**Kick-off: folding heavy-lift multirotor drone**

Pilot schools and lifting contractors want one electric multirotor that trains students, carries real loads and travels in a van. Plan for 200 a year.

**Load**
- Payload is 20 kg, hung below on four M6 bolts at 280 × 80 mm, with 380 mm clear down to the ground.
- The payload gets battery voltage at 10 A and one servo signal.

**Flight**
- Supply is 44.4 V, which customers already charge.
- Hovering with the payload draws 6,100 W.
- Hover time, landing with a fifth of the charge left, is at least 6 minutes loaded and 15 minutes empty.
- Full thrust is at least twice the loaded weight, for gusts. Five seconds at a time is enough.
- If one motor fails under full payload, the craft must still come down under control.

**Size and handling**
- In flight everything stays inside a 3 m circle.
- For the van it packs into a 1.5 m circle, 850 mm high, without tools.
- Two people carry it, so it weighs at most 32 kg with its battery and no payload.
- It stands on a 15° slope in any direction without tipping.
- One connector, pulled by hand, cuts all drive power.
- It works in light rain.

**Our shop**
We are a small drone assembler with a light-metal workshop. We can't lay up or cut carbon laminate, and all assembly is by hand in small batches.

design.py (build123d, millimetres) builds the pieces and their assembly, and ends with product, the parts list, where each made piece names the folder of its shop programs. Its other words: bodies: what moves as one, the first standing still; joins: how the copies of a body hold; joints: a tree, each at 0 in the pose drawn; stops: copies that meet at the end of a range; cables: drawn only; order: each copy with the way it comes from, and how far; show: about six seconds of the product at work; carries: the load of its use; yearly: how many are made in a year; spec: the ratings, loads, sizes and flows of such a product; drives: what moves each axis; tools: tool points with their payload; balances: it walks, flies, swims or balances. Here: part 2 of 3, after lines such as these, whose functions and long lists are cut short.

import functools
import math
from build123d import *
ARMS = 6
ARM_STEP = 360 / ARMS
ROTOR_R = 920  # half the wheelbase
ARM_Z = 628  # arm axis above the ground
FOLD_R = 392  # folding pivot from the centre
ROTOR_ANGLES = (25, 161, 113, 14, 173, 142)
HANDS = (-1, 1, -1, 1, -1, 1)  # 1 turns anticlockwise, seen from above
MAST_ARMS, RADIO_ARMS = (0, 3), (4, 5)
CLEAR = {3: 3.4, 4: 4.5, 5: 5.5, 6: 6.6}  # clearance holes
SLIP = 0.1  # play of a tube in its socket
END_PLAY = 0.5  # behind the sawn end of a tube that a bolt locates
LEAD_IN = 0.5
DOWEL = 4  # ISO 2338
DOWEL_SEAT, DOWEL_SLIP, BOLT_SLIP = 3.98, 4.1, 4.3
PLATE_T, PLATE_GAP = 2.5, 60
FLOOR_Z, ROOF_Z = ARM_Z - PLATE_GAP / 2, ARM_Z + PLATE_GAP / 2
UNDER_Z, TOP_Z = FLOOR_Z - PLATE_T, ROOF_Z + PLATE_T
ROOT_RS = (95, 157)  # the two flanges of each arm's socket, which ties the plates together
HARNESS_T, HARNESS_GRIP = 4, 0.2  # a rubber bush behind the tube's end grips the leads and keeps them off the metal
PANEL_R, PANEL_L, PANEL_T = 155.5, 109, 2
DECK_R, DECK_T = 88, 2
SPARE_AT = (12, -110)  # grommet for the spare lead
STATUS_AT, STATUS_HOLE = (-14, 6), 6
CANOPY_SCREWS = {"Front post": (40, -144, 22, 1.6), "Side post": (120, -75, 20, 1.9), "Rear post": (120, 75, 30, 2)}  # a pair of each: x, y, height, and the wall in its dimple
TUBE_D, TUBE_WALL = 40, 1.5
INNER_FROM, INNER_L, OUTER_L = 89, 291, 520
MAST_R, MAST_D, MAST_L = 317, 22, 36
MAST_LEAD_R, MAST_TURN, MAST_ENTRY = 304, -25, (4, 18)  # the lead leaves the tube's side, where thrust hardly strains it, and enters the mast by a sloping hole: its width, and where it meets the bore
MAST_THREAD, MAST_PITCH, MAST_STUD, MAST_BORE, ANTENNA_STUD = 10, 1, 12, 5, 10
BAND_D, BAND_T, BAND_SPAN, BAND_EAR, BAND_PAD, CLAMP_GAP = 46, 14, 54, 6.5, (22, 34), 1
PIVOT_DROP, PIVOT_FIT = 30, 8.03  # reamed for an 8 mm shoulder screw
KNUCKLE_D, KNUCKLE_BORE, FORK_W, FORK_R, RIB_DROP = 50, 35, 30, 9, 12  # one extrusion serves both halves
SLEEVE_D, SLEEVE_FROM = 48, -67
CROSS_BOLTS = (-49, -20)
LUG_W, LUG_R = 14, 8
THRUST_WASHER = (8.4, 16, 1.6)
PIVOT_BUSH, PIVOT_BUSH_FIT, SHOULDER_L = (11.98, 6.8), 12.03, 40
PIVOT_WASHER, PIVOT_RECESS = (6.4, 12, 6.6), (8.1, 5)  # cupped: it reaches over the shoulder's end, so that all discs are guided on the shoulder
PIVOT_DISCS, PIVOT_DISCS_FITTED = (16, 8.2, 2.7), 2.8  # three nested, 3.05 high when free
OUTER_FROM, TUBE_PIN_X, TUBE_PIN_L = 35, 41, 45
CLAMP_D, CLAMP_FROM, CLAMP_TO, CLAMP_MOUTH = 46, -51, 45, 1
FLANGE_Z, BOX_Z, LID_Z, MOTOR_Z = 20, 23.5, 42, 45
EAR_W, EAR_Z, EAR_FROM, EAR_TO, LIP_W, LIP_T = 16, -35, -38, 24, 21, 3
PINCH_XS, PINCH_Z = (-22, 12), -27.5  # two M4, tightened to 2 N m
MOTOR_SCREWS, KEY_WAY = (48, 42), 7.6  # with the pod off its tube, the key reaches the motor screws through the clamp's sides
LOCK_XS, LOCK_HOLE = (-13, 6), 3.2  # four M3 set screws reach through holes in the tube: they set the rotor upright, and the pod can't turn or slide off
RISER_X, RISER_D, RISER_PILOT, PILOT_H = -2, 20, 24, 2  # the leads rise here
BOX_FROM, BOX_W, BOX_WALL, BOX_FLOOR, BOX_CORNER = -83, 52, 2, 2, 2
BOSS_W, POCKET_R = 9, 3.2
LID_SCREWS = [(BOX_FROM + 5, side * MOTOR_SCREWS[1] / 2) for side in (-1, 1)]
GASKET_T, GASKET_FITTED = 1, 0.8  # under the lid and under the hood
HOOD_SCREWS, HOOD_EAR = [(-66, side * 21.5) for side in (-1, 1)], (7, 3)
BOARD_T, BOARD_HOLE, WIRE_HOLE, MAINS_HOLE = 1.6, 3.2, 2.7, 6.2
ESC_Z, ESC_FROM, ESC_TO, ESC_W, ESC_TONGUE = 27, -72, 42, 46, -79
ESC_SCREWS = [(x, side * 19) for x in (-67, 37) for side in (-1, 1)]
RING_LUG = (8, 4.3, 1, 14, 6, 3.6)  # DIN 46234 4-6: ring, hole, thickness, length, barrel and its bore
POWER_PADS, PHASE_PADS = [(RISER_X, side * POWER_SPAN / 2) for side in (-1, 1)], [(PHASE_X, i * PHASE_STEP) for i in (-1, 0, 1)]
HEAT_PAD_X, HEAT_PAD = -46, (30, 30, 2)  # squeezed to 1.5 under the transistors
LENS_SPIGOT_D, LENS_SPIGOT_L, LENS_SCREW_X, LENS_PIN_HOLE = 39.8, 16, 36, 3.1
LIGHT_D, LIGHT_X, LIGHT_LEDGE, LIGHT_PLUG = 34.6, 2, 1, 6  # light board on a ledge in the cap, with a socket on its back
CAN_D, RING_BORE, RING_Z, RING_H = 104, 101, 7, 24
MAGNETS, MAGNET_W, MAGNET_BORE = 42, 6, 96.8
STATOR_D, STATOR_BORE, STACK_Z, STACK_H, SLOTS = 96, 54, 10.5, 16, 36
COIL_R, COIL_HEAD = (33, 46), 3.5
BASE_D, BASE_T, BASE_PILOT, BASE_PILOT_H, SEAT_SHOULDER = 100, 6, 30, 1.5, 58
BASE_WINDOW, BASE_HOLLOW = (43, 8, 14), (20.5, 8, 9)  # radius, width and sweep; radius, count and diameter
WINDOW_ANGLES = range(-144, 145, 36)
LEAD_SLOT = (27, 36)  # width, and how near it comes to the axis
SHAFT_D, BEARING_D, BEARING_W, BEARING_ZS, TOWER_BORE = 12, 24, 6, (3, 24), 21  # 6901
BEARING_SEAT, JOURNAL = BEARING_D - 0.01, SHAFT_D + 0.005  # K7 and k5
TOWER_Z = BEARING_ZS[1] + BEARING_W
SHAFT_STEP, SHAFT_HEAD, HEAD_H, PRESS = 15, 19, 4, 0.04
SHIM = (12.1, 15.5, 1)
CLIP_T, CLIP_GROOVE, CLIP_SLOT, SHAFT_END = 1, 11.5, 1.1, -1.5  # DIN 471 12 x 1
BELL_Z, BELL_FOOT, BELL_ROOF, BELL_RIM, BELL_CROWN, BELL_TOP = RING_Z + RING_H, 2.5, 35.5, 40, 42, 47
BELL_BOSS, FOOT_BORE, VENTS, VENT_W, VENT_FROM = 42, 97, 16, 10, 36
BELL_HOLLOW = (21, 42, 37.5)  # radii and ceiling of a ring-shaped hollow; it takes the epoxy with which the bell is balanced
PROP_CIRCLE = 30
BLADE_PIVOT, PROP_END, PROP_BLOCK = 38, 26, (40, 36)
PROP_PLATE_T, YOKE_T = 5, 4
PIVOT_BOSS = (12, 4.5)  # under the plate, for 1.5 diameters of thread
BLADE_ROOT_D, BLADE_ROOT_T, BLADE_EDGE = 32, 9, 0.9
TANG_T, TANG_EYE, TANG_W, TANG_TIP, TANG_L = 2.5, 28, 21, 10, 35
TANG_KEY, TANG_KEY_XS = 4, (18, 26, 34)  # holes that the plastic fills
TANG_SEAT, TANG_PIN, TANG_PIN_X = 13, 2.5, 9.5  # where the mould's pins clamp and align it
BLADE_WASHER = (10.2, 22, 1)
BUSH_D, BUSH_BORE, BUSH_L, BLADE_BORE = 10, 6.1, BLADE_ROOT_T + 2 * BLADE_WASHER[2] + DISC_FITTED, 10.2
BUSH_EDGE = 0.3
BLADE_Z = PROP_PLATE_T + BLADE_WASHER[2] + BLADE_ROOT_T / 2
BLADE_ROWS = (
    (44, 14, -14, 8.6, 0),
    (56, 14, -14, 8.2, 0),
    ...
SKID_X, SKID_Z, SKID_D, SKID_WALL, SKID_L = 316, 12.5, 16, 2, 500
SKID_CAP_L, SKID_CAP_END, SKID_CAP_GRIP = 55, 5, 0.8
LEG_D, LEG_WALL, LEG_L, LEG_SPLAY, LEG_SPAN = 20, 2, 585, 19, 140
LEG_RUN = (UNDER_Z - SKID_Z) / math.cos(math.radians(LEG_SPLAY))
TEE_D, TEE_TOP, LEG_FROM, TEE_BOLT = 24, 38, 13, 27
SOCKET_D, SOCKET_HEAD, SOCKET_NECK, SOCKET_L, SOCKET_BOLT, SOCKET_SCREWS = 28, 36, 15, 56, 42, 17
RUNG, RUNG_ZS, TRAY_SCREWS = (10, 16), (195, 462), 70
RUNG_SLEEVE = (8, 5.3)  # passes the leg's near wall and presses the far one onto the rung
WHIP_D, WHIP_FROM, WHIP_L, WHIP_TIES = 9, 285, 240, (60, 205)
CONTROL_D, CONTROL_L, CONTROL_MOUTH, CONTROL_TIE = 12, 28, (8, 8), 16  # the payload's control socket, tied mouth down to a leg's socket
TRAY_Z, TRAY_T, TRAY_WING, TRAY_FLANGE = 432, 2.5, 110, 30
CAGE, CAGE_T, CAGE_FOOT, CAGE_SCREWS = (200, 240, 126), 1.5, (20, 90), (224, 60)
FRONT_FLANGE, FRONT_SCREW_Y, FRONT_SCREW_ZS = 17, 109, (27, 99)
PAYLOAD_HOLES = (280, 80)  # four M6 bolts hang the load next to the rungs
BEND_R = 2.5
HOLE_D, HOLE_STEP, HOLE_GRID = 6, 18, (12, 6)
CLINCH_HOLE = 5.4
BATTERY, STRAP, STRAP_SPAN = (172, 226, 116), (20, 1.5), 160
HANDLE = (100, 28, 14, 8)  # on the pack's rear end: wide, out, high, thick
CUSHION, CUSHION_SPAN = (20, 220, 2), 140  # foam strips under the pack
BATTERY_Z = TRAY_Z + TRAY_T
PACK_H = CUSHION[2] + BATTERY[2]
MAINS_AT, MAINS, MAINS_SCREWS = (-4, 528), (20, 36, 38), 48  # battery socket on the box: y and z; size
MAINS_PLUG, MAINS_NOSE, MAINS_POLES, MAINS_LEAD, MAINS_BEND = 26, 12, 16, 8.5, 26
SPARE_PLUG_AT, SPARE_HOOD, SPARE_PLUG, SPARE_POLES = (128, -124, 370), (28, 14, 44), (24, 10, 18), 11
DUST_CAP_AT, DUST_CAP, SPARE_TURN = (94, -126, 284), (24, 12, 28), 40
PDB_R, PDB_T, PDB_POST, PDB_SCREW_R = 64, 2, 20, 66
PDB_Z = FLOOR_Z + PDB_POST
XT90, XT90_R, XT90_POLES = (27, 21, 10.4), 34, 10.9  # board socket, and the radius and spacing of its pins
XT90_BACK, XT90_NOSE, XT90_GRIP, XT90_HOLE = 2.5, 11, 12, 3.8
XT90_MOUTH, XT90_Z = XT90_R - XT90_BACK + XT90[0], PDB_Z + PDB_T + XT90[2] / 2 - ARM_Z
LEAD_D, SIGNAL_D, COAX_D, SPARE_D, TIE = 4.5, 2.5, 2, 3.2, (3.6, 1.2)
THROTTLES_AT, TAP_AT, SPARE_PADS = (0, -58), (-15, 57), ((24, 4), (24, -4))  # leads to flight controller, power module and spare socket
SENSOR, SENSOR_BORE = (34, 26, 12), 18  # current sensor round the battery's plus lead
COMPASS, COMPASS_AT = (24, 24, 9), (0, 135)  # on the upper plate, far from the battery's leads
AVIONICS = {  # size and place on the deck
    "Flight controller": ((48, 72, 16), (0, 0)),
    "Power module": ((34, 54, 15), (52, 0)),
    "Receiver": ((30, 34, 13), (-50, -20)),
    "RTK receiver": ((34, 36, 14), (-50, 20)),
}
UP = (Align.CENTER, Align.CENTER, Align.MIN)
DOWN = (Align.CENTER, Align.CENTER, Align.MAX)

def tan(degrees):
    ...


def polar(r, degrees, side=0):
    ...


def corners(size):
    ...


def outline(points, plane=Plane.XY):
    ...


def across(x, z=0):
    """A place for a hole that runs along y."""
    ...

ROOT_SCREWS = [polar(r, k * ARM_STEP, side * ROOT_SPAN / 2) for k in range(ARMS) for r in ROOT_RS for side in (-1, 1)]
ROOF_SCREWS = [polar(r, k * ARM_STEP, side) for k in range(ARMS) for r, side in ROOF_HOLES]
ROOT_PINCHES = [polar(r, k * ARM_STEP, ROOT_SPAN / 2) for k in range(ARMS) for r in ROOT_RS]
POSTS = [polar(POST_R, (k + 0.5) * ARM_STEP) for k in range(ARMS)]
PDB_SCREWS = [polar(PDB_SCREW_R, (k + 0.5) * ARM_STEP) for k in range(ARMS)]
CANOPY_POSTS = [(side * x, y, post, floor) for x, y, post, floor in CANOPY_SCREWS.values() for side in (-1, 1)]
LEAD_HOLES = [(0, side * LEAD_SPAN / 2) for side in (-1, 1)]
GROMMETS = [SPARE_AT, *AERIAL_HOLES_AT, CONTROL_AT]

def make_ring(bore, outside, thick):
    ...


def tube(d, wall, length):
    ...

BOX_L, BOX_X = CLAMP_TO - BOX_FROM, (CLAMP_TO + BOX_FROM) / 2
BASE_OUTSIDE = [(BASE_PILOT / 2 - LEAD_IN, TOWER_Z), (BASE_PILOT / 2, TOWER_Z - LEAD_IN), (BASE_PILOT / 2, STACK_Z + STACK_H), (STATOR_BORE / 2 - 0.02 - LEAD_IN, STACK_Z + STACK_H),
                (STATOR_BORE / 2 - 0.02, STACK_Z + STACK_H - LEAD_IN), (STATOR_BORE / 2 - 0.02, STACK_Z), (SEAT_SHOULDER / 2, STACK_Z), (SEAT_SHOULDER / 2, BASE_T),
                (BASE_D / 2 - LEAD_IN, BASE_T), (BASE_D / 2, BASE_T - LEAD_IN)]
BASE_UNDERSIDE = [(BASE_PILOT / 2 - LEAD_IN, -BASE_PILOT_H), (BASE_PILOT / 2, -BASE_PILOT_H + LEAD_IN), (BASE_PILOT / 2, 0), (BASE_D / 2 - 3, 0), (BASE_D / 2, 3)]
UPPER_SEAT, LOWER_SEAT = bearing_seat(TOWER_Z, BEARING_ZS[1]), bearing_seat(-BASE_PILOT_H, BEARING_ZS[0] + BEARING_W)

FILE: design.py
def base_openings():
    """Air windows and the way of the phase leads."""
    r, wide, sweep = BASE_WINDOW
    with BuildSketch() as openings:
        for angle in WINDOW_ANGLES:
            SlotArc(Edge.make_circle(r, start_angle=angle - sweep / 2, end_angle=angle + sweep / 2), wide)
        with Locations((-LEAD_SLOT[1], 0)):
            RectangleRounded(BASE_D / 4, LEAD_SLOT[0], POCKET_R, align=(Align.MAX, Align.CENTER))
    return openings.sketch


def make_motor_base():
    openings = base_openings()
    with BuildPart() as base:
        revolve(outline(BASE_OUTSIDE + BASE_UNDERSIDE[::-1] + LOWER_SEAT + UPPER_SEAT[::-1], Plane.XZ), Axis.Z)
        extrude(openings, BASE_T, dir=(0, 0, 1), mode=Mode.SUBTRACT)
        with Locations((0, 0, BASE_T)):
            with PolarLocations(BASE_HOLLOW[0], BASE_HOLLOW[1]):
                Cylinder(BASE_HOLLOW[2] / 2, TOWER_Z, align=UP, mode=Mode.SUBTRACT)  # lightening holes
        with Locations(*corners(MOTOR_SCREWS)):
            Hole(4 / 2)  # M4
    return base.part


HEAD_Z = BELL_TOP - HEAD_H / 2
BELL_UPPER = [(BELL_BOSS / 2 - LEAD_IN, BELL_TOP), (BELL_BOSS / 2, BELL_TOP - LEAD_IN), (BELL_BOSS / 2, BELL_CROWN), (CAN_D / 2 - 1, BELL_RIM), (CAN_D / 2, BELL_RIM - 1)]
BELL_LOWER = [(RING_BORE / 2 - 0.02 - LEAD_IN, BELL_Z - BELL_FOOT), (RING_BORE / 2 - 0.02, BELL_Z - BELL_FOOT + LEAD_IN), (RING_BORE / 2 - 0.02, BELL_Z), (CAN_D / 2, BELL_Z)]
BELL_RECESS = [(FOOT_BORE / 2, BELL_Z - BELL_FOOT), (FOOT_BORE / 2, BELL_Z), (SHAFT_STEP / 2, BELL_Z)]
BELL_SEAT = [((SHAFT_HEAD + SLIP) / 2, BELL_TOP), ((SHAFT_HEAD + SLIP) / 2, HEAD_Z), (SHAFT_STEP / 2 + LEAD_IN, HEAD_Z), (SHAFT_STEP / 2, HEAD_Z - LEAD_IN)]
PROP_SCREWS = [polar(PROP_CIRCLE / 2, 45 + 90 * k) for k in range(4)]
PROP_TAPPED = 11


def make_motor_bell():
    with BuildPart() as bell:
        revolve(outline(BELL_UPPER + BELL_LOWER[::-1] + BELL_RECESS + BELL_SEAT[::-1], Plane.XZ), Axis.Z)
        with BuildSketch(Plane.XY.offset(BELL_ROOF)):
            with PolarLocations(VENT_FROM + CAN_D / 8, VENTS):
                SlotCenterToCenter(CAN_D / 4, VENT_W)  # these channels pump air out of the rim
        extrude(amount=-BELL_ROOF, mode=Mode.SUBTRACT)
        with BuildSketch(Plane.XY.offset(BELL_HOLLOW[2])):
            Circle(BELL_HOLLOW[1])
            Circle(BELL_HOLLOW[0], mode=Mode.SUBTRACT)
        extrude(amount=-BELL_ROOF, mode=Mode.SUBTRACT)
        with Locations(*[(x, y, BELL_TOP) for x, y in PROP_SCREWS]):
            Hole(4 / 2, PROP_TAPPED)  # M4
    return bell.part


CLIP_Z = BEARING_ZS[0] - SHIM[2] - CLIP_T
SHAFT_OUTSIDE = [(JOURNAL / 2 - LEAD_IN, SHAFT_END), (JOURNAL / 2, SHAFT_END + LEAD_IN), (JOURNAL / 2, TOWER_Z), ((SHAFT_STEP + PRESS) / 2 - 0.3, TOWER_Z), ((SHAFT_STEP + PRESS) / 2, TOWER_Z + 0.8),
                 ((SHAFT_STEP + PRESS) / 2, HEAD_Z), (SHAFT_HEAD / 2, HEAD_Z), (SHAFT_HEAD / 2, HEAD_Z + HEAD_H - LEAD_IN), (SHAFT_HEAD / 2 - LEAD_IN, HEAD_Z + HEAD_H)]


def make_motor_shaft():
    groove = make_ring(CLIP_GROOVE, SHAFT_HEAD, CLIP_SLOT)
    with BuildPart() as shaft:
        revolve(outline(SHAFT_OUTSIDE + [(0, HEAD_Z + HEAD_H), (0, SHAFT_END)], Plane.XZ), Axis.Z)
        with Locations((0, 0, CLIP_Z)):
            add(groove, mode=Mode.SUBTRACT)
    return shaft.part


def make_shaft_shim():
    return make_ring(*SHIM)


def make_stator_stack():
    with BuildPart() as stack:
        with BuildSketch(Plane.XY.offset(STACK_Z)):
            Circle(STATOR_D / 2)
            Circle(STATOR_BORE / 2, mode=Mode.SUBTRACT)
            with PolarLocations(COIL_R[1], SLOTS):
                Rectangle(4, 2, align=(Align.MIN, Align.CENTER), mode=Mode.SUBTRACT)  # slot mouths between the teeth
        extrude(amount=STACK_H)
    return stack.part


LEAD_OUT = (6, 26, 6)


def make_stator_winding(lower):
    """The coil heads on one side of the stack; the lower ones carry the sleeve that the phase leads enter."""
    with BuildPart() as coils:
        with BuildSketch(Plane.XY.offset(STACK_Z - COIL_HEAD if lower else STACK_Z + STACK_H)):
            Circle(COIL_R[0] + 1)
            Circle(COIL_R[0] - 1, mode=Mode.SUBTRACT)
            with PolarLocations(COIL_R[0], SLOTS, 180 / SLOTS):
                Rectangle(COIL_R[1] - COIL_R[0], 5.2, align=(Align.MIN, Align.CENTER))
        extrude(amount=COIL_HEAD)
        if lower:
            with Locations((-LEAD_SLOT[1] - 2, 0, STACK_Z - COIL_HEAD)):
                Box(*LEAD_OUT, align=(Align.MAX, Align.CENTER, Align.MAX))
    return coils.part


def make_rotor_ring():
    with BuildPart() as ring:
        with BuildSketch(Plane.XY.offset(RING_Z)):
            Circle(CAN_D / 2)
            Circle(RING_BORE / 2, mode=Mode.SUBTRACT)
        extrude(amount=RING_H)
        with BuildSketch(Plane.XY.offset(STACK_Z)):
            with PolarLocations(MAGNET_BORE / 2, MAGNETS):
                Rectangle(2.5, MAGNET_W, align=(Align.MIN, Align.CENTER))
        extrude(amount=STACK_H)
    return ring.part


# ================================================================ propeller
def prop_outline():
    with BuildSketch() as bone:
        SlotCenterToCenter(2 * BLADE_PIVOT, PROP_END)
        RectangleRounded(*PROP_BLOCK, 2)
        fillet([v for v in bone.vertices() if abs(abs(v.X) - PROP_BLOCK[0] / 2) < 0.01 and abs(abs(v.Y) - PROP_END / 2) < 0.01], 2.6)
    return bone.sketch


PIVOTS = [(side * BLADE_PIVOT, 0) for side in (1, -1)]


def make_propeller_plate():
    bone = prop_outline()
    with BuildPart() as plate:
        extrude(bone, PROP_PLATE_T, dir=(0, 0, 1))
        Hole((SHAFT_HEAD + SLIP) / 2)
        with Locations(*PROP_SCREWS):
            Hole(CLEAR[4] / 2)
        with Locations(*PIVOTS):
            Cylinder(PIVOT_BOSS[0] / 2, PIVOT_BOSS[1], align=DOWN)
            Hole(6 / 2)  # M6
    return plate.part


YOKE_TOP, YOKE_SINK = PROP_PLATE_T + BUSH_L + YOKE_T, (8, 7)


def make_propeller_yoke():
    bone = prop_outline()
    with BuildPart() as yoke:
        extrude(Pos(0, 0, YOKE_TOP - YOKE_T) * bone, YOKE_T, dir=(0, 0, 1))
        with BuildSketch(Plane.XY.offset(PROP_PLATE_T)):
            RectangleRounded(*PROP_BLOCK, 2)
        extrude(amount=BUSH_L)
        Hole((SHAFT_HEAD + SLIP) / 2)
        with Locations(*[(x, y, YOKE_TOP) for x, y in PROP_SCREWS]):
            CounterBoreHole(CLEAR[4] / 2, YOKE_SINK[0] / 2, YOKE_SINK[1])
        with Locations(*PIVOTS):
            Hole(BUSH_BORE / 2)
    return yoke.part


def make_blade_bush():
    with BuildPart() as bush:
        Cylinder(BUSH_D / 2, BUSH_L, align=UP)
        chamfer(bush.edges().filter_by(GeomType.CIRCLE), BUSH_EDGE)
        Hole(BUSH_BORE / 2)
    return bush.part


def blade_line(row, hand, side):
    """Points from the leading to the trailing edge: on the upper face (side 1), the mean line (0) or the lower face (-1)."""
    r, lead, trail, thick, twist = row
    camber = 0.04 * (lead - trail) * min(twist / 8, 1) if twist else 0
    points = []
    for u in (0, 0.04, 0.14, 0.3, 0.5, 0.7, 0.88, 1):
        y = lead + (trail - lead) * u
        fullness = math.sin(math.pi * u ** (0.62 if twist else 1)) ** 0.8 if 0 < u < 1 else 0
        z = y * tan(twist) + camber * (4 * u * (1 - u) - 0.6) + side * (BLADE_EDGE + (thick - BLADE_EDGE) * fullness) / 2
        points.append(Vector(r - BLADE_PIVOT, hand * y, z))
    return points


def blade_curve(points):
    return Edge.make_spline(points, parameters=[0, 0.08, 0.19, 0.34, 0.52, 0.71, 0.88, 1])


def make_blade_tang():
    with BuildPart() as tang:
        with BuildSketch() as flat:
            Circle(TANG_EYE / 2)
            Polygon((0, -TANG_W / 2), (TANG_L, -TANG_TIP / 2), (TANG_L, TANG_TIP / 2), (0, TANG_W / 2), align=None)
            fillet([v for v in flat.vertices() if 0 < v.X < TANG_EYE / 2 and v.Y], TANG_TIP)
            with Locations((TANG_L, 0)):
                Circle(TANG_TIP / 2)
            Circle(BLADE_BORE / 2, mode=Mode.SUBTRACT)
            with Locations(*[(x, 0) for x in TANG_KEY_XS]):
                Circle(TANG_KEY / 2, mode=Mode.SUBTRACT)
            with Locations((TANG_PIN_X, 0)):
                Circle(TANG_PIN / 2, mode=Mode.SUBTRACT)
        extrude(amount=TANG_T / 2, both=True)
    return tang.part


@functools.cache
def make_blade(hand):
    tang, sections = make_blade_tang(), []
    for row in BLADE_ROWS:
        upper, lower = blade_line(row, hand, 1), blade_line(row, hand, -1)
        sections.append(Wire([blade_curve(upper), Edge.make_line(upper[-1], lower[-1]), blade_curve(lower), Edge.make_line(lower[0], upper[0])]))
    foil = Solid.make_loft(sections)
    r, h = BLADE_ROOT_D / 2, BLADE_ROOT_T / 2
    with BuildPart() as blade:
        revolve(outline([(0, -h), (r - 0.3, -h), (r, -1), (r, 1), (r - 0.3, h), (0, h)], Plane.XZ), Axis.Z)
        add(foil)
        add(tang, mode=Mode.SUBTRACT)
        Hole(TANG_SEAT / 2)
        with Locations((TANG_PIN_X, 0)):
            Hole(TANG_PIN / 2)
    return blade.part


def make_blade_anticlockwise():
    return make_blade(1)


def make_blade_clockwise():
    return make_blade(-1)


# ================================================================ landing gear
def make_leg():
    stock = tube(LEG_D, LEG_WALL, LEG_L)
    with BuildPart() as leg:
        add(stock)
        with Locations(*[across(z - LEG_FROM) for z in RUNG_ZS]):
            Hole(CLEAR[5] / 2)
            Cylinder((RUNG_SLEEVE[0] + SLIP) / 2, LEG_D, align=DOWN, mode=Mode.SUBTRACT)
        with Locations(*[(z - LEG_FROM, 0, 0) for z in (TEE_BOLT, LEG_RUN - SOCKET_BOLT)]):
            Hole(DOWEL_SLIP / 2)
    return leg.part


def make_skid():
    stock = tube(SKID_D, SKID_WALL, SKID_L)
    with BuildPart() as skid:
        add(stock)
        with Locations(*[((SKID_L + side * LEG_SPAN) / 2, 0, 0) for side in (-1, 1)]):
            Hole(DOWEL_SLIP / 2)
    return skid.part


RUNG_TAPPED = 16


def make_rung():
    with BuildPart() as rung:
        Box(RUNG[0], LEG_SPAN - LEG_D / 2, RUNG[1])
        with GridLocations(0, LEG_SPAN, 1, 2):
            Hole(LEG_D / 2)
        for side in (-1, 1):
            with Locations(Location((0, side * (LEG_SPAN - LEG_D) / 2, 0), (-90 * side, 0, 0))):
                Cylinder(5 / 2, 2 * RUNG_TAPPED, mode=Mode.SUBTRACT)  # M5
        with Locations(*[Location((0, side * TRAY_SCREWS / 2, 0), (0, 90, 0)) for side in (-1, 1)]):
            Hole(CLEAR[4] / 2)
    return rung.part


SLEEVE_NOSE = [(d / 2, -LEG_D / 2 - math.sqrt((LEG_D / 2 - LEG_WALL) ** 2 - (d / 2) ** 2)) for d in RUNG_SLEEVE[::-1]]  # follows the leg's bore


def make_rung_sleeve():
    with BuildPart() as sleeve:
        revolve(outline(SLEEVE_NOSE + [(d / 2, 0) for d in RUNG_SLEEVE], Plane.XZ), Axis.Z)
    return sleeve.part


LEG_SEAT_R, SOCKET_FLOOR, SOCKET_WAY = (LEG_D + SLIP) / 2, LEG_FROM + LEG_L + END_PLAY - LEG_RUN, 12
SOCKET_OUTSIDE = [(SOCKET_D / 2 - LEAD_IN, -SOCKET_L), (SOCKET_D / 2, -SOCKET_L + LEAD_IN), (SOCKET_D / 2, -SOCKET_NECK - 6), (SOCKET_HEAD / 2, -SOCKET_NECK), (SOCKET_HEAD / 2, 7)]
SOCKET_BORE = [(LEG_SEAT_R + LEAD_IN, -SOCKET_L), (LEG_SEAT_R, -SOCKET_L + LEAD_IN), (LEG_SEAT_R, SOCKET_FLOOR), (SOCKET_WAY / 2, SOCKET_FLOOR)]
SOCKET_FACE, SOCKET_TAPPED = Rot(0, LEG_SPLAY, 0), 11


def make_leg_socket():
    with BuildPart() as socket:
        revolve(outline(SOCKET_OUTSIDE + [(SOCKET_WAY / 2, SOCKET_OUTSIDE[-1][1])] + SOCKET_BORE[::-1], Plane.XZ), Axis.Z)
        split(bisect_by=Plane(SOCKET_FACE), keep=Keep.BOTTOM)  # the face that meets the plate
        with Locations(*[SOCKET_FACE * Pos(x, y) for x, y in corners((SOCKET_SCREWS, SOCKET_SCREWS))]):
            Hole(4 / 2, SOCKET_TAPPED)  # M4
        with Locations(Location((0, 0, -SOCKET_BOLT), (0, 90, 0))):
            Hole(DOWEL_SLIP / 2)
    return socket.part


TEE_BORE = [(LEG_SEAT_R + LEAD_IN, TEE_TOP), (LEG_SEAT_R, TEE_TOP - LEAD_IN), (LEG_SEAT_R, LEG_FROM), (0, LEG_FROM)]


def make_skid_tee():
    with BuildPart() as tee:
        with BuildSketch(Plane.XZ):
            with BuildLine():
                RadiusArc((0, -TEE_D / 2), (TEE_D / 2, 0), -TEE_D / 2)
                Polyline((TEE_D / 2, 0), (TEE_D / 2, TEE_TOP - LEAD_IN), (TEE_D / 2 - LEAD_IN, TEE_TOP), *TEE_BORE, (0, -TEE_D / 2))
            make_face()
        revolve(axis=Axis.Z)
        with Locations(across(0)):
            Hole((SKID_D + SLIP) / 2)
        with Locations(*[Location((0, 0, z), (0, 90, 0)) for z in (0, TEE_BOLT)]):
            Hole(DOWEL_SLIP / 2)
    return tee.part


def make_skid_cap():
    with BuildPart() as cap:
        Cylinder(SKID_Z, SKID_CAP_L, align=UP)
        fillet(cap.edges().filter_by(GeomType.CIRCLE), 3)
        with Locations((0, 0, SKID_CAP_L - 13)):
            Torus(SKID_Z + 0.8, 2, mode=Mode.SUBTRACT)
        Cylinder((SKID_D - SKID_CAP_GRIP) / 2, SKID_CAP_L - SKID_CAP_END, align=UP, mode=Mode.SUBTRACT)
    return cap.part


# ================================================================ battery box
def leg_frame(side):
    """At the middle of a skid, with z up the legs and x outward."""
    return Rot(0, 0, 0 if side > 0 else 180) * Pos(SKID_X, 0, SKID_Z) * Rot(0, -LEG_SPLAY, 0)


def on_rung(x, z):
    return (leg_frame(1) * Pos(x, 0, RUNG_ZS[1] + z)).position


TRAY_CORNER = on_rung(-RUNG[0] / 2, 0).X + (on_rung(-RUNG[0] / 2, 0).Z - TRAY_Z) * tan(LEG_SPLAY)  # where the floor's underside meets the rungs' inner faces
TRAY_HOLE_UP = (on_rung(-RUNG[0] / 2, 0).Z - TRAY_Z) / math.cos(math.radians(LEG_SPLAY))
TRAY_SIZE = (CAGE[0] + 4, CAGE[1] + 4)
STRAP_SLOT, STRAP_SLOTS = (STRAP[0] + 6, 4), corners((BATTERY[0] + STRAP[1], STRAP_SPAN))


def tray_floor(reach):
    with BuildSketch() as floor:
        Rectangle(*TRAY_SIZE)
        Rectangle(2 * reach, TRAY_WING)
        fillet([v for v in floor.vertices() if abs(v.X) < reach - 1], 4)
        with Locations(*STRAP_SLOTS):
            SlotOverall(*STRAP_SLOT, rotation=90, mode=Mode.SUBTRACT)
        with GridLocations(0, BATTERY[1] + STRAP[1], 1, 2):
            SlotOverall(*STRAP_SLOT, mode=Mode.SUBTRACT)
        with Locations(*corners(CAGE_SCREWS)):
            Circle(CLINCH_HOLE / 2, mode=Mode.SUBTRACT)
        with Locations(*corners(PAYLOAD_HOLES)):
            Circle(CLEAR[6] / 2, mode=Mode.SUBTRACT)
        with GridLocations(64, 100, 2, 2):
            RectangleRounded(44, 36, 6, mode=Mode.SUBTRACT)  # air and drainage
    return floor.sketch


def make_battery_tray():
    floor = tray_floor(TRAY_CORNER + 10)
    tip = (TRAY_CORNER - TRAY_FLANGE * math.sin(math.radians(LEG_SPLAY)), TRAY_FLANGE * math.cos(math.radians(LEG_SPLAY)))
    inner = TRAY_CORNER - TRAY_T / tan(45 - LEG_SPLAY / 2)
    back = (tip[0] - TRAY_T * math.cos(math.radians(LEG_SPLAY)), tip[1] - TRAY_T * math.sin(math.radians(LEG_SPLAY)))
    with BuildPart() as tray:
        with BuildSketch(Plane.XZ) as side:
            Polygon((0, 0), (TRAY_CORNER, 0), tip, back, (inner, TRAY_T), (0, TRAY_T), align=None)
            fillet([v for v in side.vertices() if abs(v.X - inner) < 0.01], BEND_R)
            fillet([v for v in side.vertices() if abs(v.X - TRAY_CORNER) < 0.01], BEND_R + TRAY_T)
            mirror(about=Plane.YZ)
        extrude(amount=TRAY_SIZE[1] / 2, both=True)
        extrude(floor, TRAY_FLANGE, dir=(0, 0, 1), mode=Mode.INTERSECT)
        with Locations(*[Pos(0, 0, -TRAY_Z) * leg_frame(s) * Pos(-RUNG[0] / 2, y * TRAY_SCREWS / 2, RUNG_ZS[1]) * Rot(0, 90, 0) for s in (1, -1) for y in (1, -1)]):
            Hole(CLINCH_HOLE / 2, 2 * TRAY_T)
    return tray.part

def cage_holes():
    """Holes of a side wall: y, height, diameter. Both walls are alike; the right one carries the battery socket."""
    y0, z0 = MAINS_AT[0], MAINS_AT[1] - BATTERY_Z
    grid = [((i - (HOLE_GRID[0] - 1) / 2) * HOLE_STEP, (j + 1) * HOLE_STEP) for i in range(HOLE_GRID[0]) for j in range(HOLE_GRID[1])]
    return ([(y, z, HOLE_D) for y, z in grid if abs(y - y0) > 12 or abs(z - z0) > MAINS_SCREWS / 2 + 9]
            + [(y0, z0 + side * MAINS_SCREWS / 2, CLEAR[3]) for side in (-1, 1)]
            + [(side * FRONT_SCREW_Y, z, CLEAR[4]) for side in (-1, 1) for z in FRONT_SCREW_ZS])


CAGE_LIFT = BEND_R + CAGE_T


def make_box_side():
    wide, long, high = CAGE
    with BuildPart() as wall:
        with Locations((wide / 2, 0, CAGE_LIFT)):
            Box(CAGE_T, long, high - CAGE_LIFT, align=(Align.MAX, Align.CENTER, Align.MIN))
        with BuildSketch(Plane.XZ):
            with Locations((wide / 2 + BEND_R, CAGE_LIFT)):
                Circle(CAGE_LIFT)
                Circle(BEND_R, mode=Mode.SUBTRACT)
                Rectangle(CAGE_LIFT, CAGE_LIFT, align=Align.MAX, mode=Mode.INTERSECT)
            with Locations((wide / 2 + BEND_R, 0)):
                Rectangle(CAGE_FOOT[0] - BEND_R, CAGE_T, align=Align.MIN)
        extrude(amount=CAGE_FOOT[1] / 2, both=True)  # foot
        with Locations(*corners(CAGE_SCREWS)[2:]):
            Hole(CLEAR[4] / 2)
        with BuildSketch(Plane.YZ.offset(wide / 2)):
            for d in (HOLE_D, CLEAR[3], CLEAR[4]):
                with Locations(*[(y, z) for y, z, size in cage_holes() if size == d]):
                    Circle(d / 2)
        extrude(amount=-CAGE_T, mode=Mode.SUBTRACT)
    return wall.part


def make_box_front():
    wide, long, high = CAGE
    with BuildPart() as front:
        with BuildSketch(Plane.XY.offset(CAGE_LIFT)):
            with Locations((0, FRONT_FLANGE - long / 2)):
                RectangleRounded(wide - 2 * CAGE_T, 2 * FRONT_FLANGE, BEND_R + CAGE_T)
                RectangleRounded(wide - 4 * CAGE_T, 2 * (FRONT_FLANGE - CAGE_T), BEND_R, mode=Mode.SUBTRACT)
                Rectangle(wide, long, align=(Align.CENTER, Align.MIN), mode=Mode.SUBTRACT)
        extrude(amount=high - CAGE_LIFT)
        with Locations(*[Location((0, -FRONT_SCREW_Y, z), (0, 90, 0)) for z in FRONT_SCREW_ZS]):
            Hole(CLINCH_HOLE / 2)
    return front.part


def make_distribution_board():
    with BuildPart() as board:
        with BuildSketch() as flat:
            RegularPolygon(PDB_R, ARMS, major_radius=False, rotation=ARM_STEP / 2)
            fillet(flat.vertices(), 4)
            with Locations(*PDB_SCREWS):
                Circle(BOARD_HOLE / 2, mode=Mode.SUBTRACT)
            with Locations(*LEAD_HOLES):
                Circle(MAINS_HOLE / 2, mode=Mode.SUBTRACT)
            with Locations(*SPARE_PADS):
                Circle(WIRE_HOLE / 2, mode=Mode.SUBTRACT)
            with Locations(*[polar(XT90_R, k * ARM_STEP, side * XT90_POLES / 2) for k in range(ARMS) for side in (-1, 1)]):
                Circle(XT90_HOLE / 2, mode=Mode.SUBTRACT)
        extrude(amount=PDB_T)
    return board.part


# ================================================================ bought parts
CAP_HEADS = {3: (5.5, 3, 2.5), 4: (7, 4, 3), 5: (8.5, 5, 4)}  # across, high, key
BUTTON_HEADS = {3: (5.7, 1.65, 2), 4: (7.6, 2.2, 2.5), 5: (9.5, 2.75, 3), 6: (10.5, 3.3, 4)}
LOCK_NUTS = {3: (5.5, 2.4, 4), 4: (7, 3.2, 5), 6: (10, 5.2, 7)}  # across flats, hexagon, over all


@functools.cache
def make_screw(standard):
    kind, size = standard.split()
    d, length = (float(v) for v in size.lstrip("M").split("x"))
    wide, high, key = (CAP_HEADS if kind == "ISO4762" else BUTTON_HEADS)[d]
    with BuildPart() as screw:
        with BuildSketch(Plane.XZ):
            with BuildLine():
                Polyline((wide / 2, 0.15 * high), (wide / 2, 0), (d / 2, 0), (d / 2, 0.12 * d - length), (0.38 * d, -length), (0, -length), (0, high), (0.65 * key, high))
                if kind == "ISO4762":
                    Polyline((0.65 * key, high), (0.45 * wide, high), (wide / 2, 0.9 * high), (wide / 2, 0.15 * high))
                else:
                    RadiusArc((0.65 * key, high), (wide / 2, 0.15 * high), 0.6 * wide)
            make_face()
        revolve(axis=Axis.Z)
        with BuildSketch(Plane.XY.offset(high)):
            RegularPolygon(key / 2, 6, major_radius=False)
        extrude(amount=-0.55 * high, mode=Mode.SUBTRACT)
    return screw.part


def make_set_screw():
    """ISO 4026, M3 x 5."""
    with BuildPart() as screw:
        Cylinder(3 / 2, 5, align=DOWN)
        chamfer(screw.edges().group_by(Axis.Z)[0], 0.36)
        with BuildSketch():
            RegularPolygon(1.5 / 2, 6, major_radius=False)
        extrude(amount=-2, mode=Mode.SUBTRACT)
    return screw.part


def make_lock_nut(d):
    flats, hexagon, high = LOCK_NUTS[d]
    with BuildPart() as nut:
        with BuildSketch():
            RegularPolygon(flats / 2, 6, major_radius=False)
        extrude(amount=hexagon)
        Cylinder(0.46 * flats, high, align=UP)
        Hole(d / 2)
    return nut.part


def make_clinch_nut():
    with BuildPart() as nut:
        Cylinder(7.9 / 2, 2, align=UP)
        Cylinder(CLINCH_HOLE / 2, 0.9, align=DOWN)
        Hole(4 / 2)
    return nut.part


def make_dowel(length):
    with BuildPart() as dowel:
        Cylinder(DOWEL / 2, length, align=UP)
        chamfer(dowel.edges().filter_by(GeomType.CIRCLE), 0.4)
    return dowel.part


STANDOFF_FLATS = 5.5


def standoff_depth(length):
    return length / 2 if length <= 20 else 8


def make_standoff(length):
    with BuildPart() as standoff:
        Cylinder(0.59 * STANDOFF_FLATS, length, align=UP)
        chamfer(standoff.edges().filter_by(GeomType.CIRCLE), 0.08 * STANDOFF_FLATS)
        with BuildSketch():
            RegularPolygon(STANDOFF_FLATS / 2, 6, major_radius=False, rotation=30)
        extrude(amount=length, mode=Mode.INTERSECT)
        with Locations((0, 0, 0), (0, 0, length - standoff_depth(length))):
            Cylinder(3 / 2, standoff_depth(length), align=UP, mode=Mode.SUBTRACT)
    return standoff.part


def make_shoulder_screw():
    """ISO 7379, 8 x 40, M6."""
    top = SHOULDER_L + 5.5
    with BuildPart() as screw:
        revolve(outline([(0, -11), (2.4, -11), (3, -10.4), (3, -2), (2.3, -2), (2.3, 0), (3.75, 0), (3.99, 0.25), (3.99, SHOULDER_L), (6.5, SHOULDER_L), (6.5, top - 0.5), (6, top), (0, top)], Plane.XZ), Axis.Z)
        with BuildSketch(Plane.XY.offset(top)):
            RegularPolygon(4 / 2, 6, major_radius=False)
        extrude(amount=-3.3, mode=Mode.SUBTRACT)
    return screw.part


def make_circlip():
    inner = CLIP_GROOVE / 2
    with BuildPart() as clip:
        with BuildSketch():
            with Locations((0, 0.36)):
                Circle(inner + 1.44)
            with Locations((-3.35, -0.6 * inner), (3.35, -0.6 * inner)):
                Rectangle(3.4, inner + 3.3, align=(Align.CENTER, Align.MAX))
            Circle(inner + 3.3, mode=Mode.INTERSECT)
            Circle(inner, mode=Mode.SUBTRACT)
            Rectangle(3.3, 2 * inner, align=(Align.CENTER, Align.MAX), mode=Mode.SUBTRACT)
            with Locations((-3.35, -6.5), (3.35, -6.5)):
                Circle(0.8, mode=Mode.SUBTRACT)
        extrude(amount=CLIP_T)
    return clip.part


GROMMET_LIP, GROMMET_BARB = 2, 0.8
MAST_GROMMET, RISER_GROMMET = (8, 1.5, 3), (23, 1, 11, 17)


def make_grommet(hole, bore):
    with BuildPart() as grommet:
        Cylinder(hole / 2 + GROMMET_LIP, GROMMET_LIP, align=DOWN)
        fillet(grommet.edges(), 0.4 * GROMMET_LIP)
        with Locations((0, 0, PLATE_T)):
            Cone(hole / 2 + GROMMET_BARB, hole / 2 - GROMMET_BARB, GROMMET_LIP, align=UP)  # leads it into the hole
        Cylinder(hole / 2, PLATE_T, align=UP)
        Hole(bore / 2)
    return grommet.part


def make_mast_grommet():
    wide, lip, bore = MAST_GROMMET
    with BuildPart() as grommet:
        with Locations((0, 0, lip / 2), (0, 0, -TUBE_WALL - lip / 2)):
            Cylinder(wide / 2, lip)
        fillet(grommet.edges(), 0.4 * lip)
        Cylinder(MAST_BORE / 2, TUBE_WALL, align=DOWN)
        Hole(bore / 2)
    return grommet.part


def make_riser_grommet():
    wide, lip, long, bore = RISER_GROMMET
    with BuildPart() as grommet:
        Cylinder(wide / 2, lip, align=UP)
        Cylinder(RISER_D / 2 - SLIP, long, align=DOWN)
        Hole(bore / 2)
    return grommet.part


def make_harness_tie():
    """A cable tie round the spare lead's two wires. It stands on their grommet and takes the pull"""
    with BuildPart() as tie:
        with BuildSketch():
            SlotCenterToCenter(SPARE_D, SPARE_D + 2 * TIE[1])
            with Locations((0, -SPARE_D / 2)):
                Rectangle(6, 4.5, align=(Align.CENTER, Align.MAX))
            with Locations((0, -SPARE_D / 2 - TIE[1])):
                Rectangle(6 - 2 * TIE[1], 4.5 - 2 * TIE[1], align=(Align.CENTER, Align.MAX), mode=Mode.SUBTRACT)  # the head's slot
            SlotCenterToCenter(SPARE_D, SPARE_D, mode=Mode.SUBTRACT)
        extrude(amount=TIE[0])
    return tie.part


def make_disc_spring(wide, bore, thick, high):
    """DIN 2093."""
    with BuildPart() as disc:
        revolve(outline([(wide / 2, 0), (wide / 2, thick), (bore / 2, high), (bore / 2, high - thick)], Plane.XZ), Axis.Z)
    return disc.part


def make_phase_lug():
    ring, hole, thick, long, barrel, bore = RING_LUG
    with BuildPart() as lug:
        with BuildSketch():
            Circle(ring / 2)
            Rectangle(long, bore, align=(Align.MIN, Align.CENTER))
            Circle(hole / 2, mode=Mode.SUBTRACT)
        extrude(amount=thick)
        with BuildSketch(Plane.YZ.offset(long)):
            with Locations((0, bore / 2 + thick)):
                RectangleRounded(bore + 2 * thick, bore + 2 * thick, 2 * thick)
                Circle(bore / 2, mode=Mode.SUBTRACT)
        extrude(amount=-barrel)
    return lug.part


def make_spare_socket():
    with BuildPart() as socket:
        Box(*SPARE_HOOD, align=UP)
        fillet(socket.edges().filter_by(Axis.Z), 5)
        chamfer(socket.edges().group_by(Axis.Z)[-1], 2.5)
        with BuildSketch():
            RectangleRounded(*SPARE_PLUG[:2], 4)
        extrude(amount=-SPARE_PLUG[2])
        with Locations(*[(side * SPARE_POLES / 2, 0, -SPARE_PLUG[2]) for side in (-1, 1)]):
            Cylinder(4.5 / 2, 10, align=UP, mode=Mode.SUBTRACT)
    return socket.part


def make_block(size, radius=2):
    """The case of a bought unit."""
    with BuildPart() as case:
        Box(*size, align=UP)
        fillet(case.edges().filter_by(Axis.Z), radius)
        chamfer(case.edges().group_by(Axis.Z)[-1], min(radius / 2, size[2] / 5))
    return case.part


def make_current_sensor():
    case = make_block(SENSOR, 4)
    with BuildPart() as sensor:
        add(case)
        Hole(SENSOR_BORE / 2)
    return sensor.part


def make_battery():
    case, (wide, out, high, thick) = make_block(BATTERY, 6), HANDLE
    with BuildPart() as battery:
        add(case)
        with BuildSketch(Plane.XY.offset(BATTERY[2] / 2)):
            with Locations((0, BATTERY[1] / 2)):
                RectangleRounded(wide, 2 * out, 1.5 * thick)
                RectangleRounded(wide - 2 * thick, 2 * (out - thick), thick / 2, mode=Mode.SUBTRACT)
        extrude(amount=high / 2, both=True)
    return battery.part


def make_antenna(size):
    with BuildPart() as antenna:
        Cylinder(size[0] / 2, size[1], align=UP)
        fillet(antenna.edges().group_by(Axis.Z)[-1], 2)
        Cylinder(MAST_THREAD / 2, ANTENNA_STUD, align=DOWN)
    return antenna.part


def make_whip():
    with BuildPart() as whip:
        Cylinder(WHIP_D / 2, WHIP_L, align=UP)
        fillet(whip.edges().group_by(Axis.Z)[0], WHIP_D / 3)
    return whip.part


def make_control_socket():
    with BuildPart() as socket:
        Cylinder(CONTROL_D / 2, CONTROL_L, align=UP)
        chamfer(socket.edges().group_by(Axis.Z)[-1], CONTROL_D / 4)
        Cylinder(CONTROL_MOUTH[0] / 2, CONTROL_MOUTH[1], align=UP, mode=Mode.SUBTRACT)
    return socket.part


def make_leg_tie(leg_d, held_d):
    """A cable tie round a leg and what it holds; the leg's axis is z."""
    apart = (leg_d + held_d) / 2
    lean = math.degrees(math.acos((leg_d - held_d) / 2 / apart))
    with BuildPart() as tie:
        for extra, mode in ((TIE[1], Mode.ADD), (0, Mode.SUBTRACT)):
            big, small = leg_d / 2 + extra, held_d / 2 + extra
            (bx, by), (sx, sy) = polar(big, lean), polar(small, lean)
            with BuildSketch():
                with BuildLine():
                    ThreePointArc((bx, by), (-big, 0), (bx, -by))
                    Line((bx, -by), (apart + sx, -sy))
                    ThreePointArc((apart + sx, -sy), (apart + small, 0), (apart + sx, sy))
                    Line((apart + sx, sy), (bx, by))
                make_face()
            extrude(amount=TIE[0], mode=mode)
    return tie.part


def make_strap(span, over=0):
    """Round pack and tray; the lengthwise strap lies over the two others."""
    high = PACK_H + TRAY_T + 2 * over
    with BuildPart() as strap:
        with BuildSketch(Plane.XZ):
            with Locations((0, (PACK_H - TRAY_T) / 2)):
                RectangleRounded(span + 2 * STRAP[1], high + 2 * STRAP[1], STRAP[1])
                Rectangle(span, high, mode=Mode.SUBTRACT)
        extrude(amount=STRAP[0] / 2, both=True)
    return strap.part


def make_battery_socket():
    """QS12 on a flange; x stands off the wall, and the plug enters from -y."""
    with BuildPart() as socket:
        Box(*MAINS, align=(Align.MIN, Align.CENTER, Align.CENTER))
        fillet(socket.edges().filter_by(Axis.Y).group_by(Axis.X)[-1], 4)
        with BuildSketch(Plane.YZ):
            SlotCenterToCenter(MAINS_SCREWS, 10, rotation=90)
            with GridLocations(0, MAINS_SCREWS, 1, 2):
                Circle(CLEAR[3] / 2, mode=Mode.SUBTRACT)
        extrude(amount=2.5)
        with Locations((MAINS[0] / 2, -MAINS[1] / 2, 0)):
            Box(MAINS[0] - 5, MAINS_NOSE, MAINS[2] - 5, align=(Align.CENTER, Align.MIN, Align.CENTER), mode=Mode.SUBTRACT)
    return socket.part


def make_battery_plug():
    with BuildPart() as plug:
        with Locations((MAINS[0] / 2, -MAINS[1] / 2, 0)):
            Box(MAINS[0] - 1, MAINS_PLUG, MAINS[2] - 2, align=(Align.CENTER, Align.MAX, Align.CENTER))
            fillet(plug.edges().filter_by(Axis.Y), 4)
            Box(MAINS[0] - 5 + PRESS, MAINS_NOSE, MAINS[2] - 5 + PRESS, align=(Align.CENTER, Align.MIN, Align.CENTER))
    return plug.part


def xt90_shape(inset):
    """The keyed outline of an XT90, across its poles. The minus pole lies at the bevelled side, +y."""
    w, h = XT90[1] / 2 - inset, XT90[2] / 2 - inset
    return outline([(-w, -h), (w - 2, -h), (w, 2 - h), (w, h - 2), (w - 2, h), (-w, h)], Plane.YZ)


def make_xt90_socket():
    with BuildPart() as socket:
        extrude(xt90_shape(0), XT90[0], dir=(-1, 0, 0))
        extrude(xt90_shape(1), XT90_NOSE, dir=(-1, 0, 0), mode=Mode.SUBTRACT)
    return socket.part


def make_xt90_plug():
    with BuildPart() as plug:
        extrude(xt90_shape(0), XT90_GRIP, dir=(1, 0, 0))
        extrude(xt90_shape(1 - PRESS / 2), XT90_NOSE, dir=(-1, 0, 0))
    return plug.part


# ================================================================ where each copy stands
def facing(point, direction):
    return Location(Plane(origin=point, z_dir=direction))


def hanging(x, y, z):
    """A screw that goes in from below."""
    return Location((x, y, z), (180, 0, 0))


X, Y, Z = Vector(1, 0, 0), Vector(0, 1, 0), Vector(0, 0, 1)
ARM = [Rot(0, 0, k * ARM_STEP) * Pos(0, 0, ARM_Z) for k in range(ARMS)]
FOLD = [arm * Pos(FOLD_R, 0, 0) for arm in ARM]
POD = [arm * Pos(ROTOR_R, 0, 0) for arm in ARM]
MOTOR = [pod * Pos(0, 0, MOTOR_Z) for pod in POD]
ROTOR = [motor * Rot(0, 0, ROTOR_ANGLES[k] - k * ARM_STEP) for k, motor in enumerate(MOTOR)]
PROP = [rotor * Pos(0, 0, BELL_TOP) for rotor in ROTOR]
BLADE = [prop * Rot(0, 0, turn) * Pos(BLADE_PIVOT, 0, BLADE_Z) for prop in PROP for turn in (0, 180)]
LENS = [pod * Location(Plane(origin=(CLAMP_TO, 0, 0), x_dir=(0, 1, 0), z_dir=(1, 0, 0))) for pod in POD]
PANEL = [Rot(0, 0, (k + 0.5) * ARM_STEP) * Location(Plane(origin=(PANEL_R, 0, ARM_Z), x_dir=(0, 1, 0), z_dir=(1, 0, 0))) for k in range(ARMS)]
FRONT = 4
ROOT = [arm * Pos(ROOT_RS[0], 0, 0) for arm in ARM]
BAND_ARMS = MAST_ARMS + RADIO_ARMS
BAND = [ARM[k] * Location(Plane(origin=(MAST_R, 0, 0), x_dir=(0, 1 if k in MAST_ARMS else -1, 0), z_dir=(1, 0, 0))) for k in BAND_ARMS]
GEAR = [leg_frame(1), leg_frame(-1)]
LEG = [gear * Pos(0, side * LEG_SPAN / 2, 0) for gear in GEAR for side in (-1, 1)]
RUNG_ENDS = [p * facing((0, side * (LEG_SPAN + LEG_D) / 2, z), Y * side) for p in GEAR for z in RUNG_ZS for side in (-1, 1)]
WHIP_LEG, CONTROL_LEG = 3, 1
CONTROL = LEG[CONTROL_LEG] * Pos(0, 0, LEG_RUN - SOCKET_L + 5) * Rot(0, 0, 60)
WALL = [Pos(0, 0, BATTERY_Z) * Rot(0, 0, turn) for turn in (0, 180)]
MAINS_PLACE = Pos(CAGE[0] / 2, *MAINS_AT)
SPARE = Pos(*SPARE_PLUG_AT) * Rot(0, 0, SPARE_TURN)
BUSH_Y = LUG_W / 2 + THRUST_WASHER[2]
DISCS_Y = BUSH_Y + PIVOT_BUSH[1] + PIVOT_DISCS_FITTED  # where the two sets meet, rim to rim

AT = {
    "Lower plate": [Pos(0, 0, UNDER_Z)],
    "Upper plate": [Pos(0, 0, ROOF_Z)],
    "Deck": [Pos(0, 0, TOP_Z)],
    "Canopy": [Pos(0, 0, TOP_Z)],
    "Side panel": [p for k, p in enumerate(PANEL) if k != FRONT],
    "Front panel": [PANEL[FRONT]],
    "Status light": [PANEL[FRONT] * Pos(*STATUS_AT, PANEL_T)],
    "Root socket": ROOT,
    "Root dowel": [arm * Pos(ROOT_RS[1], 0, UNDER_Z - ARM_Z) for arm in ARM],
    "Root bolt": [p * Pos(0, 0, TOP_Z - ARM_Z) for p in ROOT],
    "Floor screw": [hanging(x, y, UNDER_Z) for x, y in ROOT_SCREWS],
    "Roof screw": [Pos(x, y, TOP_Z) for x, y in ROOF_SCREWS],
    "Root pinch screw": [Pos(x, y, ROOF_Z) for x, y in ROOT_PINCHES],
    "Hub pillar": [Pos(x, y, FLOOR_Z) for x, y in POSTS],
    "Pillar screw": [hanging(x, y, UNDER_Z) for x, y in POSTS + PDB_SCREWS],
    "Deck screw": [Pos(x, y, TOP_Z + DECK_T) for x, y in POSTS],
    **{name: [Pos(side * x, y, TOP_Z) for side in (-1, 1)] for name, (x, y, post, floor) in CANOPY_SCREWS.items()},
    "Post screw": [hanging(x, y, ROOF_Z) for x, y, post, floor in CANOPY_POSTS],
    "Canopy screw": [Pos(x, y, TOP_Z + post + floor) for x, y, post, floor in CANOPY_POSTS],
    "Grommet": [Pos(x, y, UNDER_Z) for x, y in GROMMETS],
    "Lead grommet": [Pos(x, y, UNDER_Z) for x, y in LEAD_HOLES],
    "Current sensor": [Pos(*LEAD_HOLES[0], FLOOR_Z)],
    "Compass": [Pos(*COMPASS_AT, TOP_Z)],
    "Board pillar": [Pos(x, y, FLOOR_Z) for x, y in PDB_SCREWS],
    "Distribution board": [Pos(0, 0, PDB_Z)],
    "Distribution screw": [Pos(x, y, PDB_Z + PDB_T) for x, y in PDB_SCREWS],
    "Arm socket": [arm * Pos(XT90_MOUTH, 0, XT90_Z) for arm in ARM],
    "Arm plug": [arm * Pos(XT90_MOUTH, 0, XT90_Z) for arm in ARM],
    **{name: [Pos(*place, TOP_Z + DECK_T)] for name, (size, place) in AVIONICS.items()},
    "Inner tube": [arm * Pos(INNER_FROM, 0, 0) for k, arm in enumerate(ARM) if k not in MAST_ARMS],
    "Mast tube": [ARM[k] * Pos(INNER_FROM, 0, 0) for k in MAST_ARMS],
    "Harness bush": [arm * Location(Plane(origin=(INNER_FROM - HARNESS_T, 0, 0), x_dir=Y, z_dir=X)) for arm in ARM],
    "Harness tie": [Pos(*SPARE_AT, FLOOR_Z + GROMMET_LIP)],
    "Mast grommet": [ARM[k] * facing((MAST_LEAD_R, -TUBE_D / 2, 0), -Y) for k in MAST_ARMS],
    "Antenna saddle": BAND,
    "Antenna cap": [p * Rot(0, 0, 180) for p in BAND],
    "Band screw": [p * facing((side * BAND_SPAN / 2, BAND_EAR, 0), Y) for p in BAND for side in (-1, 1)],
    "Antenna mast": [ARM[k] * Pos(MAST_R, 0, BAND_PAD[1]) * Rot(0, 0, MAST_TURN) for k in MAST_ARMS],
    "RTK antenna": [ARM[k] * Pos(MAST_R, 0, BAND_PAD[1] + MAST_L) for k in MAST_ARMS],
    "Radio antenna": [ARM[k] * hanging(MAST_R, 0, -BAND_PAD[1]) for k in RADIO_ARMS],
    "Hinge root": FOLD,
    "Cross bolt": [p * facing((x, SLEEVE_D / 2, 0), Y) for p in FOLD for x in CROSS_BOLTS],
    "Cross nut": [p * facing((x, -SLEEVE_D / 2, 0), -Y) for p in FOLD for x in CROSS_BOLTS],
    "Pivot screw": [p * facing((0, SHOULDER_L - FORK_W / 2, -PIVOT_DROP), -Y) for p in FOLD],
    "Pivot bush": [p * facing((0, BUSH_Y, -PIVOT_DROP), Y) for p in FOLD],
    "Pivot spring": [p * facing((0, DISCS_Y, -PIVOT_DROP), Y * side) for p in FOLD for side in (-1, 1)],
    "Pivot washer": [p * facing((0, DISCS_Y + PIVOT_DISCS_FITTED, -PIVOT_DROP), Y) for p in FOLD],
    "Pivot nut": [p * facing((0, DISCS_Y + PIVOT_DISCS_FITTED + PIVOT_WASHER[2], -PIVOT_DROP), Y) for p in FOLD],
    "Thrust washer": [p * facing((0, side * LUG_W / 2, -PIVOT_DROP), Y * side) for p in FOLD for side in (-1, 1)],
    "Hinge leaf": FOLD,
    "Lock collar": FOLD,
    "Outer tube": [p * Pos(OUTER_FROM, 0, 0) for p in FOLD],
    "Tube pin": [p * facing((TUBE_PIN_X, -TUBE_PIN_L / 2, 0), Y) for p in FOLD],
    "Pod clamp": POD,
    "Pinch screw": [p * facing((x, -EAR_W / 2, PINCH_Z), -Y) for p in POD for x in PINCH_XS],
    "Lock screw": [p * facing((x, side * CLAMP_D / 2, 0), Y * side) for p in POD for x in LOCK_XS for side in (-1, 1)],
    "Controller housing": POD,
    "Heat pad": [p * Pos(HEAT_PAD_X, 0, BOX_Z + BOX_FLOOR) for p in POD],
    "Riser grommet": [p * Pos(RISER_X, 0, BOX_Z + BOX_FLOOR) for p in POD],
    "Controller board": [p * Pos(0, 0, ESC_Z) for p in POD],
    "Board screw": [p * Pos(x, y, ESC_Z + BOARD_T) for p in POD for x, y in ESC_SCREWS],
    "Phase post": [p * Pos(x, y, ESC_Z + BOARD_T) for p in POD for x, y in PHASE_PADS],
    "Lid gasket": [p * Pos(BOX_X, 0, LID_Z) for p in POD],
    "Controller lid": POD,
    "Hood seal": POD,
    "Phase lug": [p * Pos(x, y, MOTOR_Z + GASKET_T) for p in POD for x, y in PHASE_PADS],
    "Phase screw": [p * Pos(x, y, MOTOR_Z + GASKET_T + RING_LUG[2]) for p in POD for x, y in PHASE_PADS],
    "Lead hood": POD,
    "Hood screw": [p * Pos(x, y, MOTOR_Z + HOOD_EAR[1]) for p in POD for x, y in HOOD_SCREWS],
    "Lid screw": [p * Pos(x, y, MOTOR_Z) for p in POD for x, y in LID_SCREWS],
    "Motor screw": [p * hanging(x, y, FLANGE_Z) for p in POD for x, y in corners(MOTOR_SCREWS)],
    "Light cap": LENS,
    "Light board": [p * Pos(0, 0, LIGHT_X - BOARD_T) for p in LENS],
    "Light screw": [p * facing((LENS_SCREW_X, side * CLAMP_D / 2, 0), Y * side) for p in POD for side in (-1, 1)],
    "Motor base": MOTOR,
    "Stator stack": MOTOR,
    "Lower coils": MOTOR,
    "Upper coils": MOTOR,
    "Bearing outer ring": [p * Pos(0, 0, z) for p in MOTOR for z in BEARING_ZS],
    "Bearing inner ring": [p * Pos(0, 0, z) for p in ROTOR for z in BEARING_ZS],
    "Motor bell": ROTOR,
    "Rotor ring": ROTOR,
    "Motor shaft": ROTOR,
    "Shaft shim": [p * Pos(0, 0, CLIP_Z + CLIP_T) for p in ROTOR],
    "Shaft circlip": [p * Pos(0, 0, CLIP_Z) for p in ROTOR],
    "Propeller plate": PROP,
    "Propeller yoke": PROP,
    "Propeller screw": [p * Pos(x, y, YOKE_TOP - YOKE_SINK[1]) for p in PROP for x, y in PROP_SCREWS],
    "Blade bush": [p * Pos(0, 0, PROP_PLATE_T - BLADE_Z) for p in BLADE],
    "Blade washer": [p * Pos(0, 0, z) for p in BLADE for z in (PROP_PLATE_T - BLADE_Z, BLADE_ROOT_T / 2)],
    "Blade spring": [p * Pos(0, 0, BLADE_ROOT_T / 2 + BLADE_WASHER[2]) for p in BLADE],
    "Blade screw": [p * Pos(0, 0, YOKE_TOP - BLADE_Z) for p in BLADE],
    "Blade tang": BLADE,
    "Blade clockwise": [p for i, p in enumerate(BLADE) if HANDS[i // 2] < 0],
    "Blade anticlockwise": [p for i, p in enumerate(BLADE) if HANDS[i // 2] > 0],
    "Leg socket": [p * Pos(0, 0, LEG_RUN) for p in LEG],
    "Socket screw": [p * Pos(0, 0, LEG_RUN) * SOCKET_FACE * Pos(x, y, PLATE_T) for p in LEG for x, y in corners((SOCKET_SCREWS, SOCKET_SCREWS))],
    "Socket bolt": [p * facing((-SOCKET_D / 2, 0, LEG_RUN - SOCKET_BOLT), -X) for p in LEG],  # its smooth head faces the battery's leads
    "Socket nut": [p * facing((SOCKET_D / 2, 0, LEG_RUN - SOCKET_BOLT), X) for p in LEG],
    "Leg": [p * Pos(0, 0, LEG_FROM) * Rot(0, 0, 0 if i % 2 else 180) * Rot(0, -90, 0) for i, p in enumerate(LEG)],
    "Rung": [p * Pos(0, 0, z) for p in GEAR for z in RUNG_ZS],
    "Rung sleeve": RUNG_ENDS,
    "Rung screw": RUNG_ENDS,
    "Skid tee": LEG,
    "Tee bolt": [p * facing((TEE_D / 2, 0, z), X) for p in LEG for z in (TEE_BOLT, 0)],
    "Tee nut": [p * facing((-TEE_D / 2, 0, z), -X) for p in LEG for z in (TEE_BOLT, 0)],
    "Skid": [p * Location(Plane(origin=(0, -SKID_L / 2, 0), x_dir=Y, z_dir=X)) for p in GEAR],
    "Skid cap": [p * facing((0, side * (SKID_L / 2 + SKID_CAP_END - SKID_CAP_L), 0), Y * side) for p in GEAR for side in (-1, 1)],
    "Whip antenna": [LEG[WHIP_LEG] * Pos(-(LEG_D + WHIP_D) / 2, 0, WHIP_FROM)],
    "Whip tie": [LEG[WHIP_LEG] * Pos(0, 0, WHIP_FROM + z) * Rot(0, 0, 180) for z in WHIP_TIES],
    "Control socket": [CONTROL * Pos((SOCKET_D + CONTROL_D) / 2, 0, 0)],
    "Control tie": [CONTROL * Pos(0, 0, CONTROL_TIE)],
    "Battery tray": [Pos(0, 0, TRAY_Z)],
    "Clinch nut": [p * facing((-RUNG[0] / 2 - TRAY_T, side * TRAY_SCREWS / 2, RUNG_ZS[1]), -X) for p in GEAR for side in (-1, 1)] + [hanging(x, y, TRAY_Z) for x, y in corners(CAGE_SCREWS)],
    "Tray screw": [p * facing((RUNG[0] / 2, side * TRAY_SCREWS / 2, RUNG_ZS[1]), X) for p in GEAR for side in (-1, 1)],
    "Box side": WALL,
    "Box front": [Pos(0, 0, BATTERY_Z)],
    "Front nut": [facing((side * (CAGE[0] / 2 - 2 * CAGE_T), -FRONT_SCREW_Y, BATTERY_Z + z), -X * side) for side in (1, -1) for z in FRONT_SCREW_ZS],
    "Front screw": [facing((side * CAGE[0] / 2, -FRONT_SCREW_Y, BATTERY_Z + z), X * side) for side in (1, -1) for z in FRONT_SCREW_ZS],
    "Box screw": [Pos(x, y, BATTERY_Z + CAGE_T) for x, y in corners(CAGE_SCREWS)],
    "Cushion": [Pos(side * CUSHION_SPAN / 2, 0, BATTERY_Z) for side in (-1, 1)],
    "Battery": [Pos(0, 0, BATTERY_Z + CUSHION[2])],
    "Battery strap": [Pos(0, side * STRAP_SPAN / 2, BATTERY_Z) for side in (-1, 1)],
    "Long strap": [Pos(0, 0, BATTERY_Z) * Rot(0, 0, 90)],  # keeps the pack from sliding out at the rear
    "Battery socket": [MAINS_PLACE],
    "Battery plug": [MAINS_PLACE],
    "Flange screw": [MAINS_PLACE * facing((2.5, 0, side * MAINS_SCREWS / 2), X) for side in (-1, 1)],
    "Flange nut": [MAINS_PLACE * facing((-CAGE_T, 0, side * MAINS_SCREWS / 2), -X) for side in (-1, 1)],
    "Spare socket": [SPARE],
    "Dust cap": [Pos(*DUST_CAP_AT) * Rot(0, 0, SPARE_TURN)],
}

# Screws in tapped metal and the bearings' outer rings are set with medium threadlocker; the collars' threads are greased
# Hood screws and light screws have a dry nylon patch instead, because liquid threadlocker cracks polycarbonate
SCREWS = {
    "Floor screw": "ISO4762 M4x10", "Roof screw": "ISO4762 M4x10", "Root bolt": "ISO4762 M5x16", "Pillar screw": "ISO4762 M3x8", "Deck screw": "ISO4762 M3x10", "Post screw": "ISO4762 M3x8",
    "Canopy screw": "ISO7380 M3x8", "Distribution screw": "ISO4762 M3x8", "Band screw": "ISO4762 M3x12", "Cross bolt": "ISO4762 M4x55", "Pinch screw": "ISO4762 M4x16",
    "Board screw": "ISO4762 M3x5", "Lid screw": "ISO7380 M3x8", "Motor screw": "ISO4762 M4x30", "Light screw": "ISO7380 M3x6", "Propeller screw": "ISO4762 M4x20",
    "Blade screw": "ISO7380 M6x25", "Socket screw": "ISO4762 M4x10", "Socket bolt": "ISO7380 M4x35", "Rung screw": "ISO7380 M5x30", "Tee bolt": "ISO7380 M4x30",
    "Tray screw": "ISO7380 M4x16", "Box screw": "ISO4762 M4x8", "Flange screw": "ISO4762 M3x10", "Front screw": "ISO7380 M4x6",
    "Root pinch screw": "ISO4762 M4x40", "Phase screw": "ISO7380 M4x8", "Hood screw": "ISO7380 M3x6",
}
NUTS = {"Cross nut": 4, "Pivot nut": 6, "Socket nut": 4, "Tee nut": 4, "Flange nut": 3}
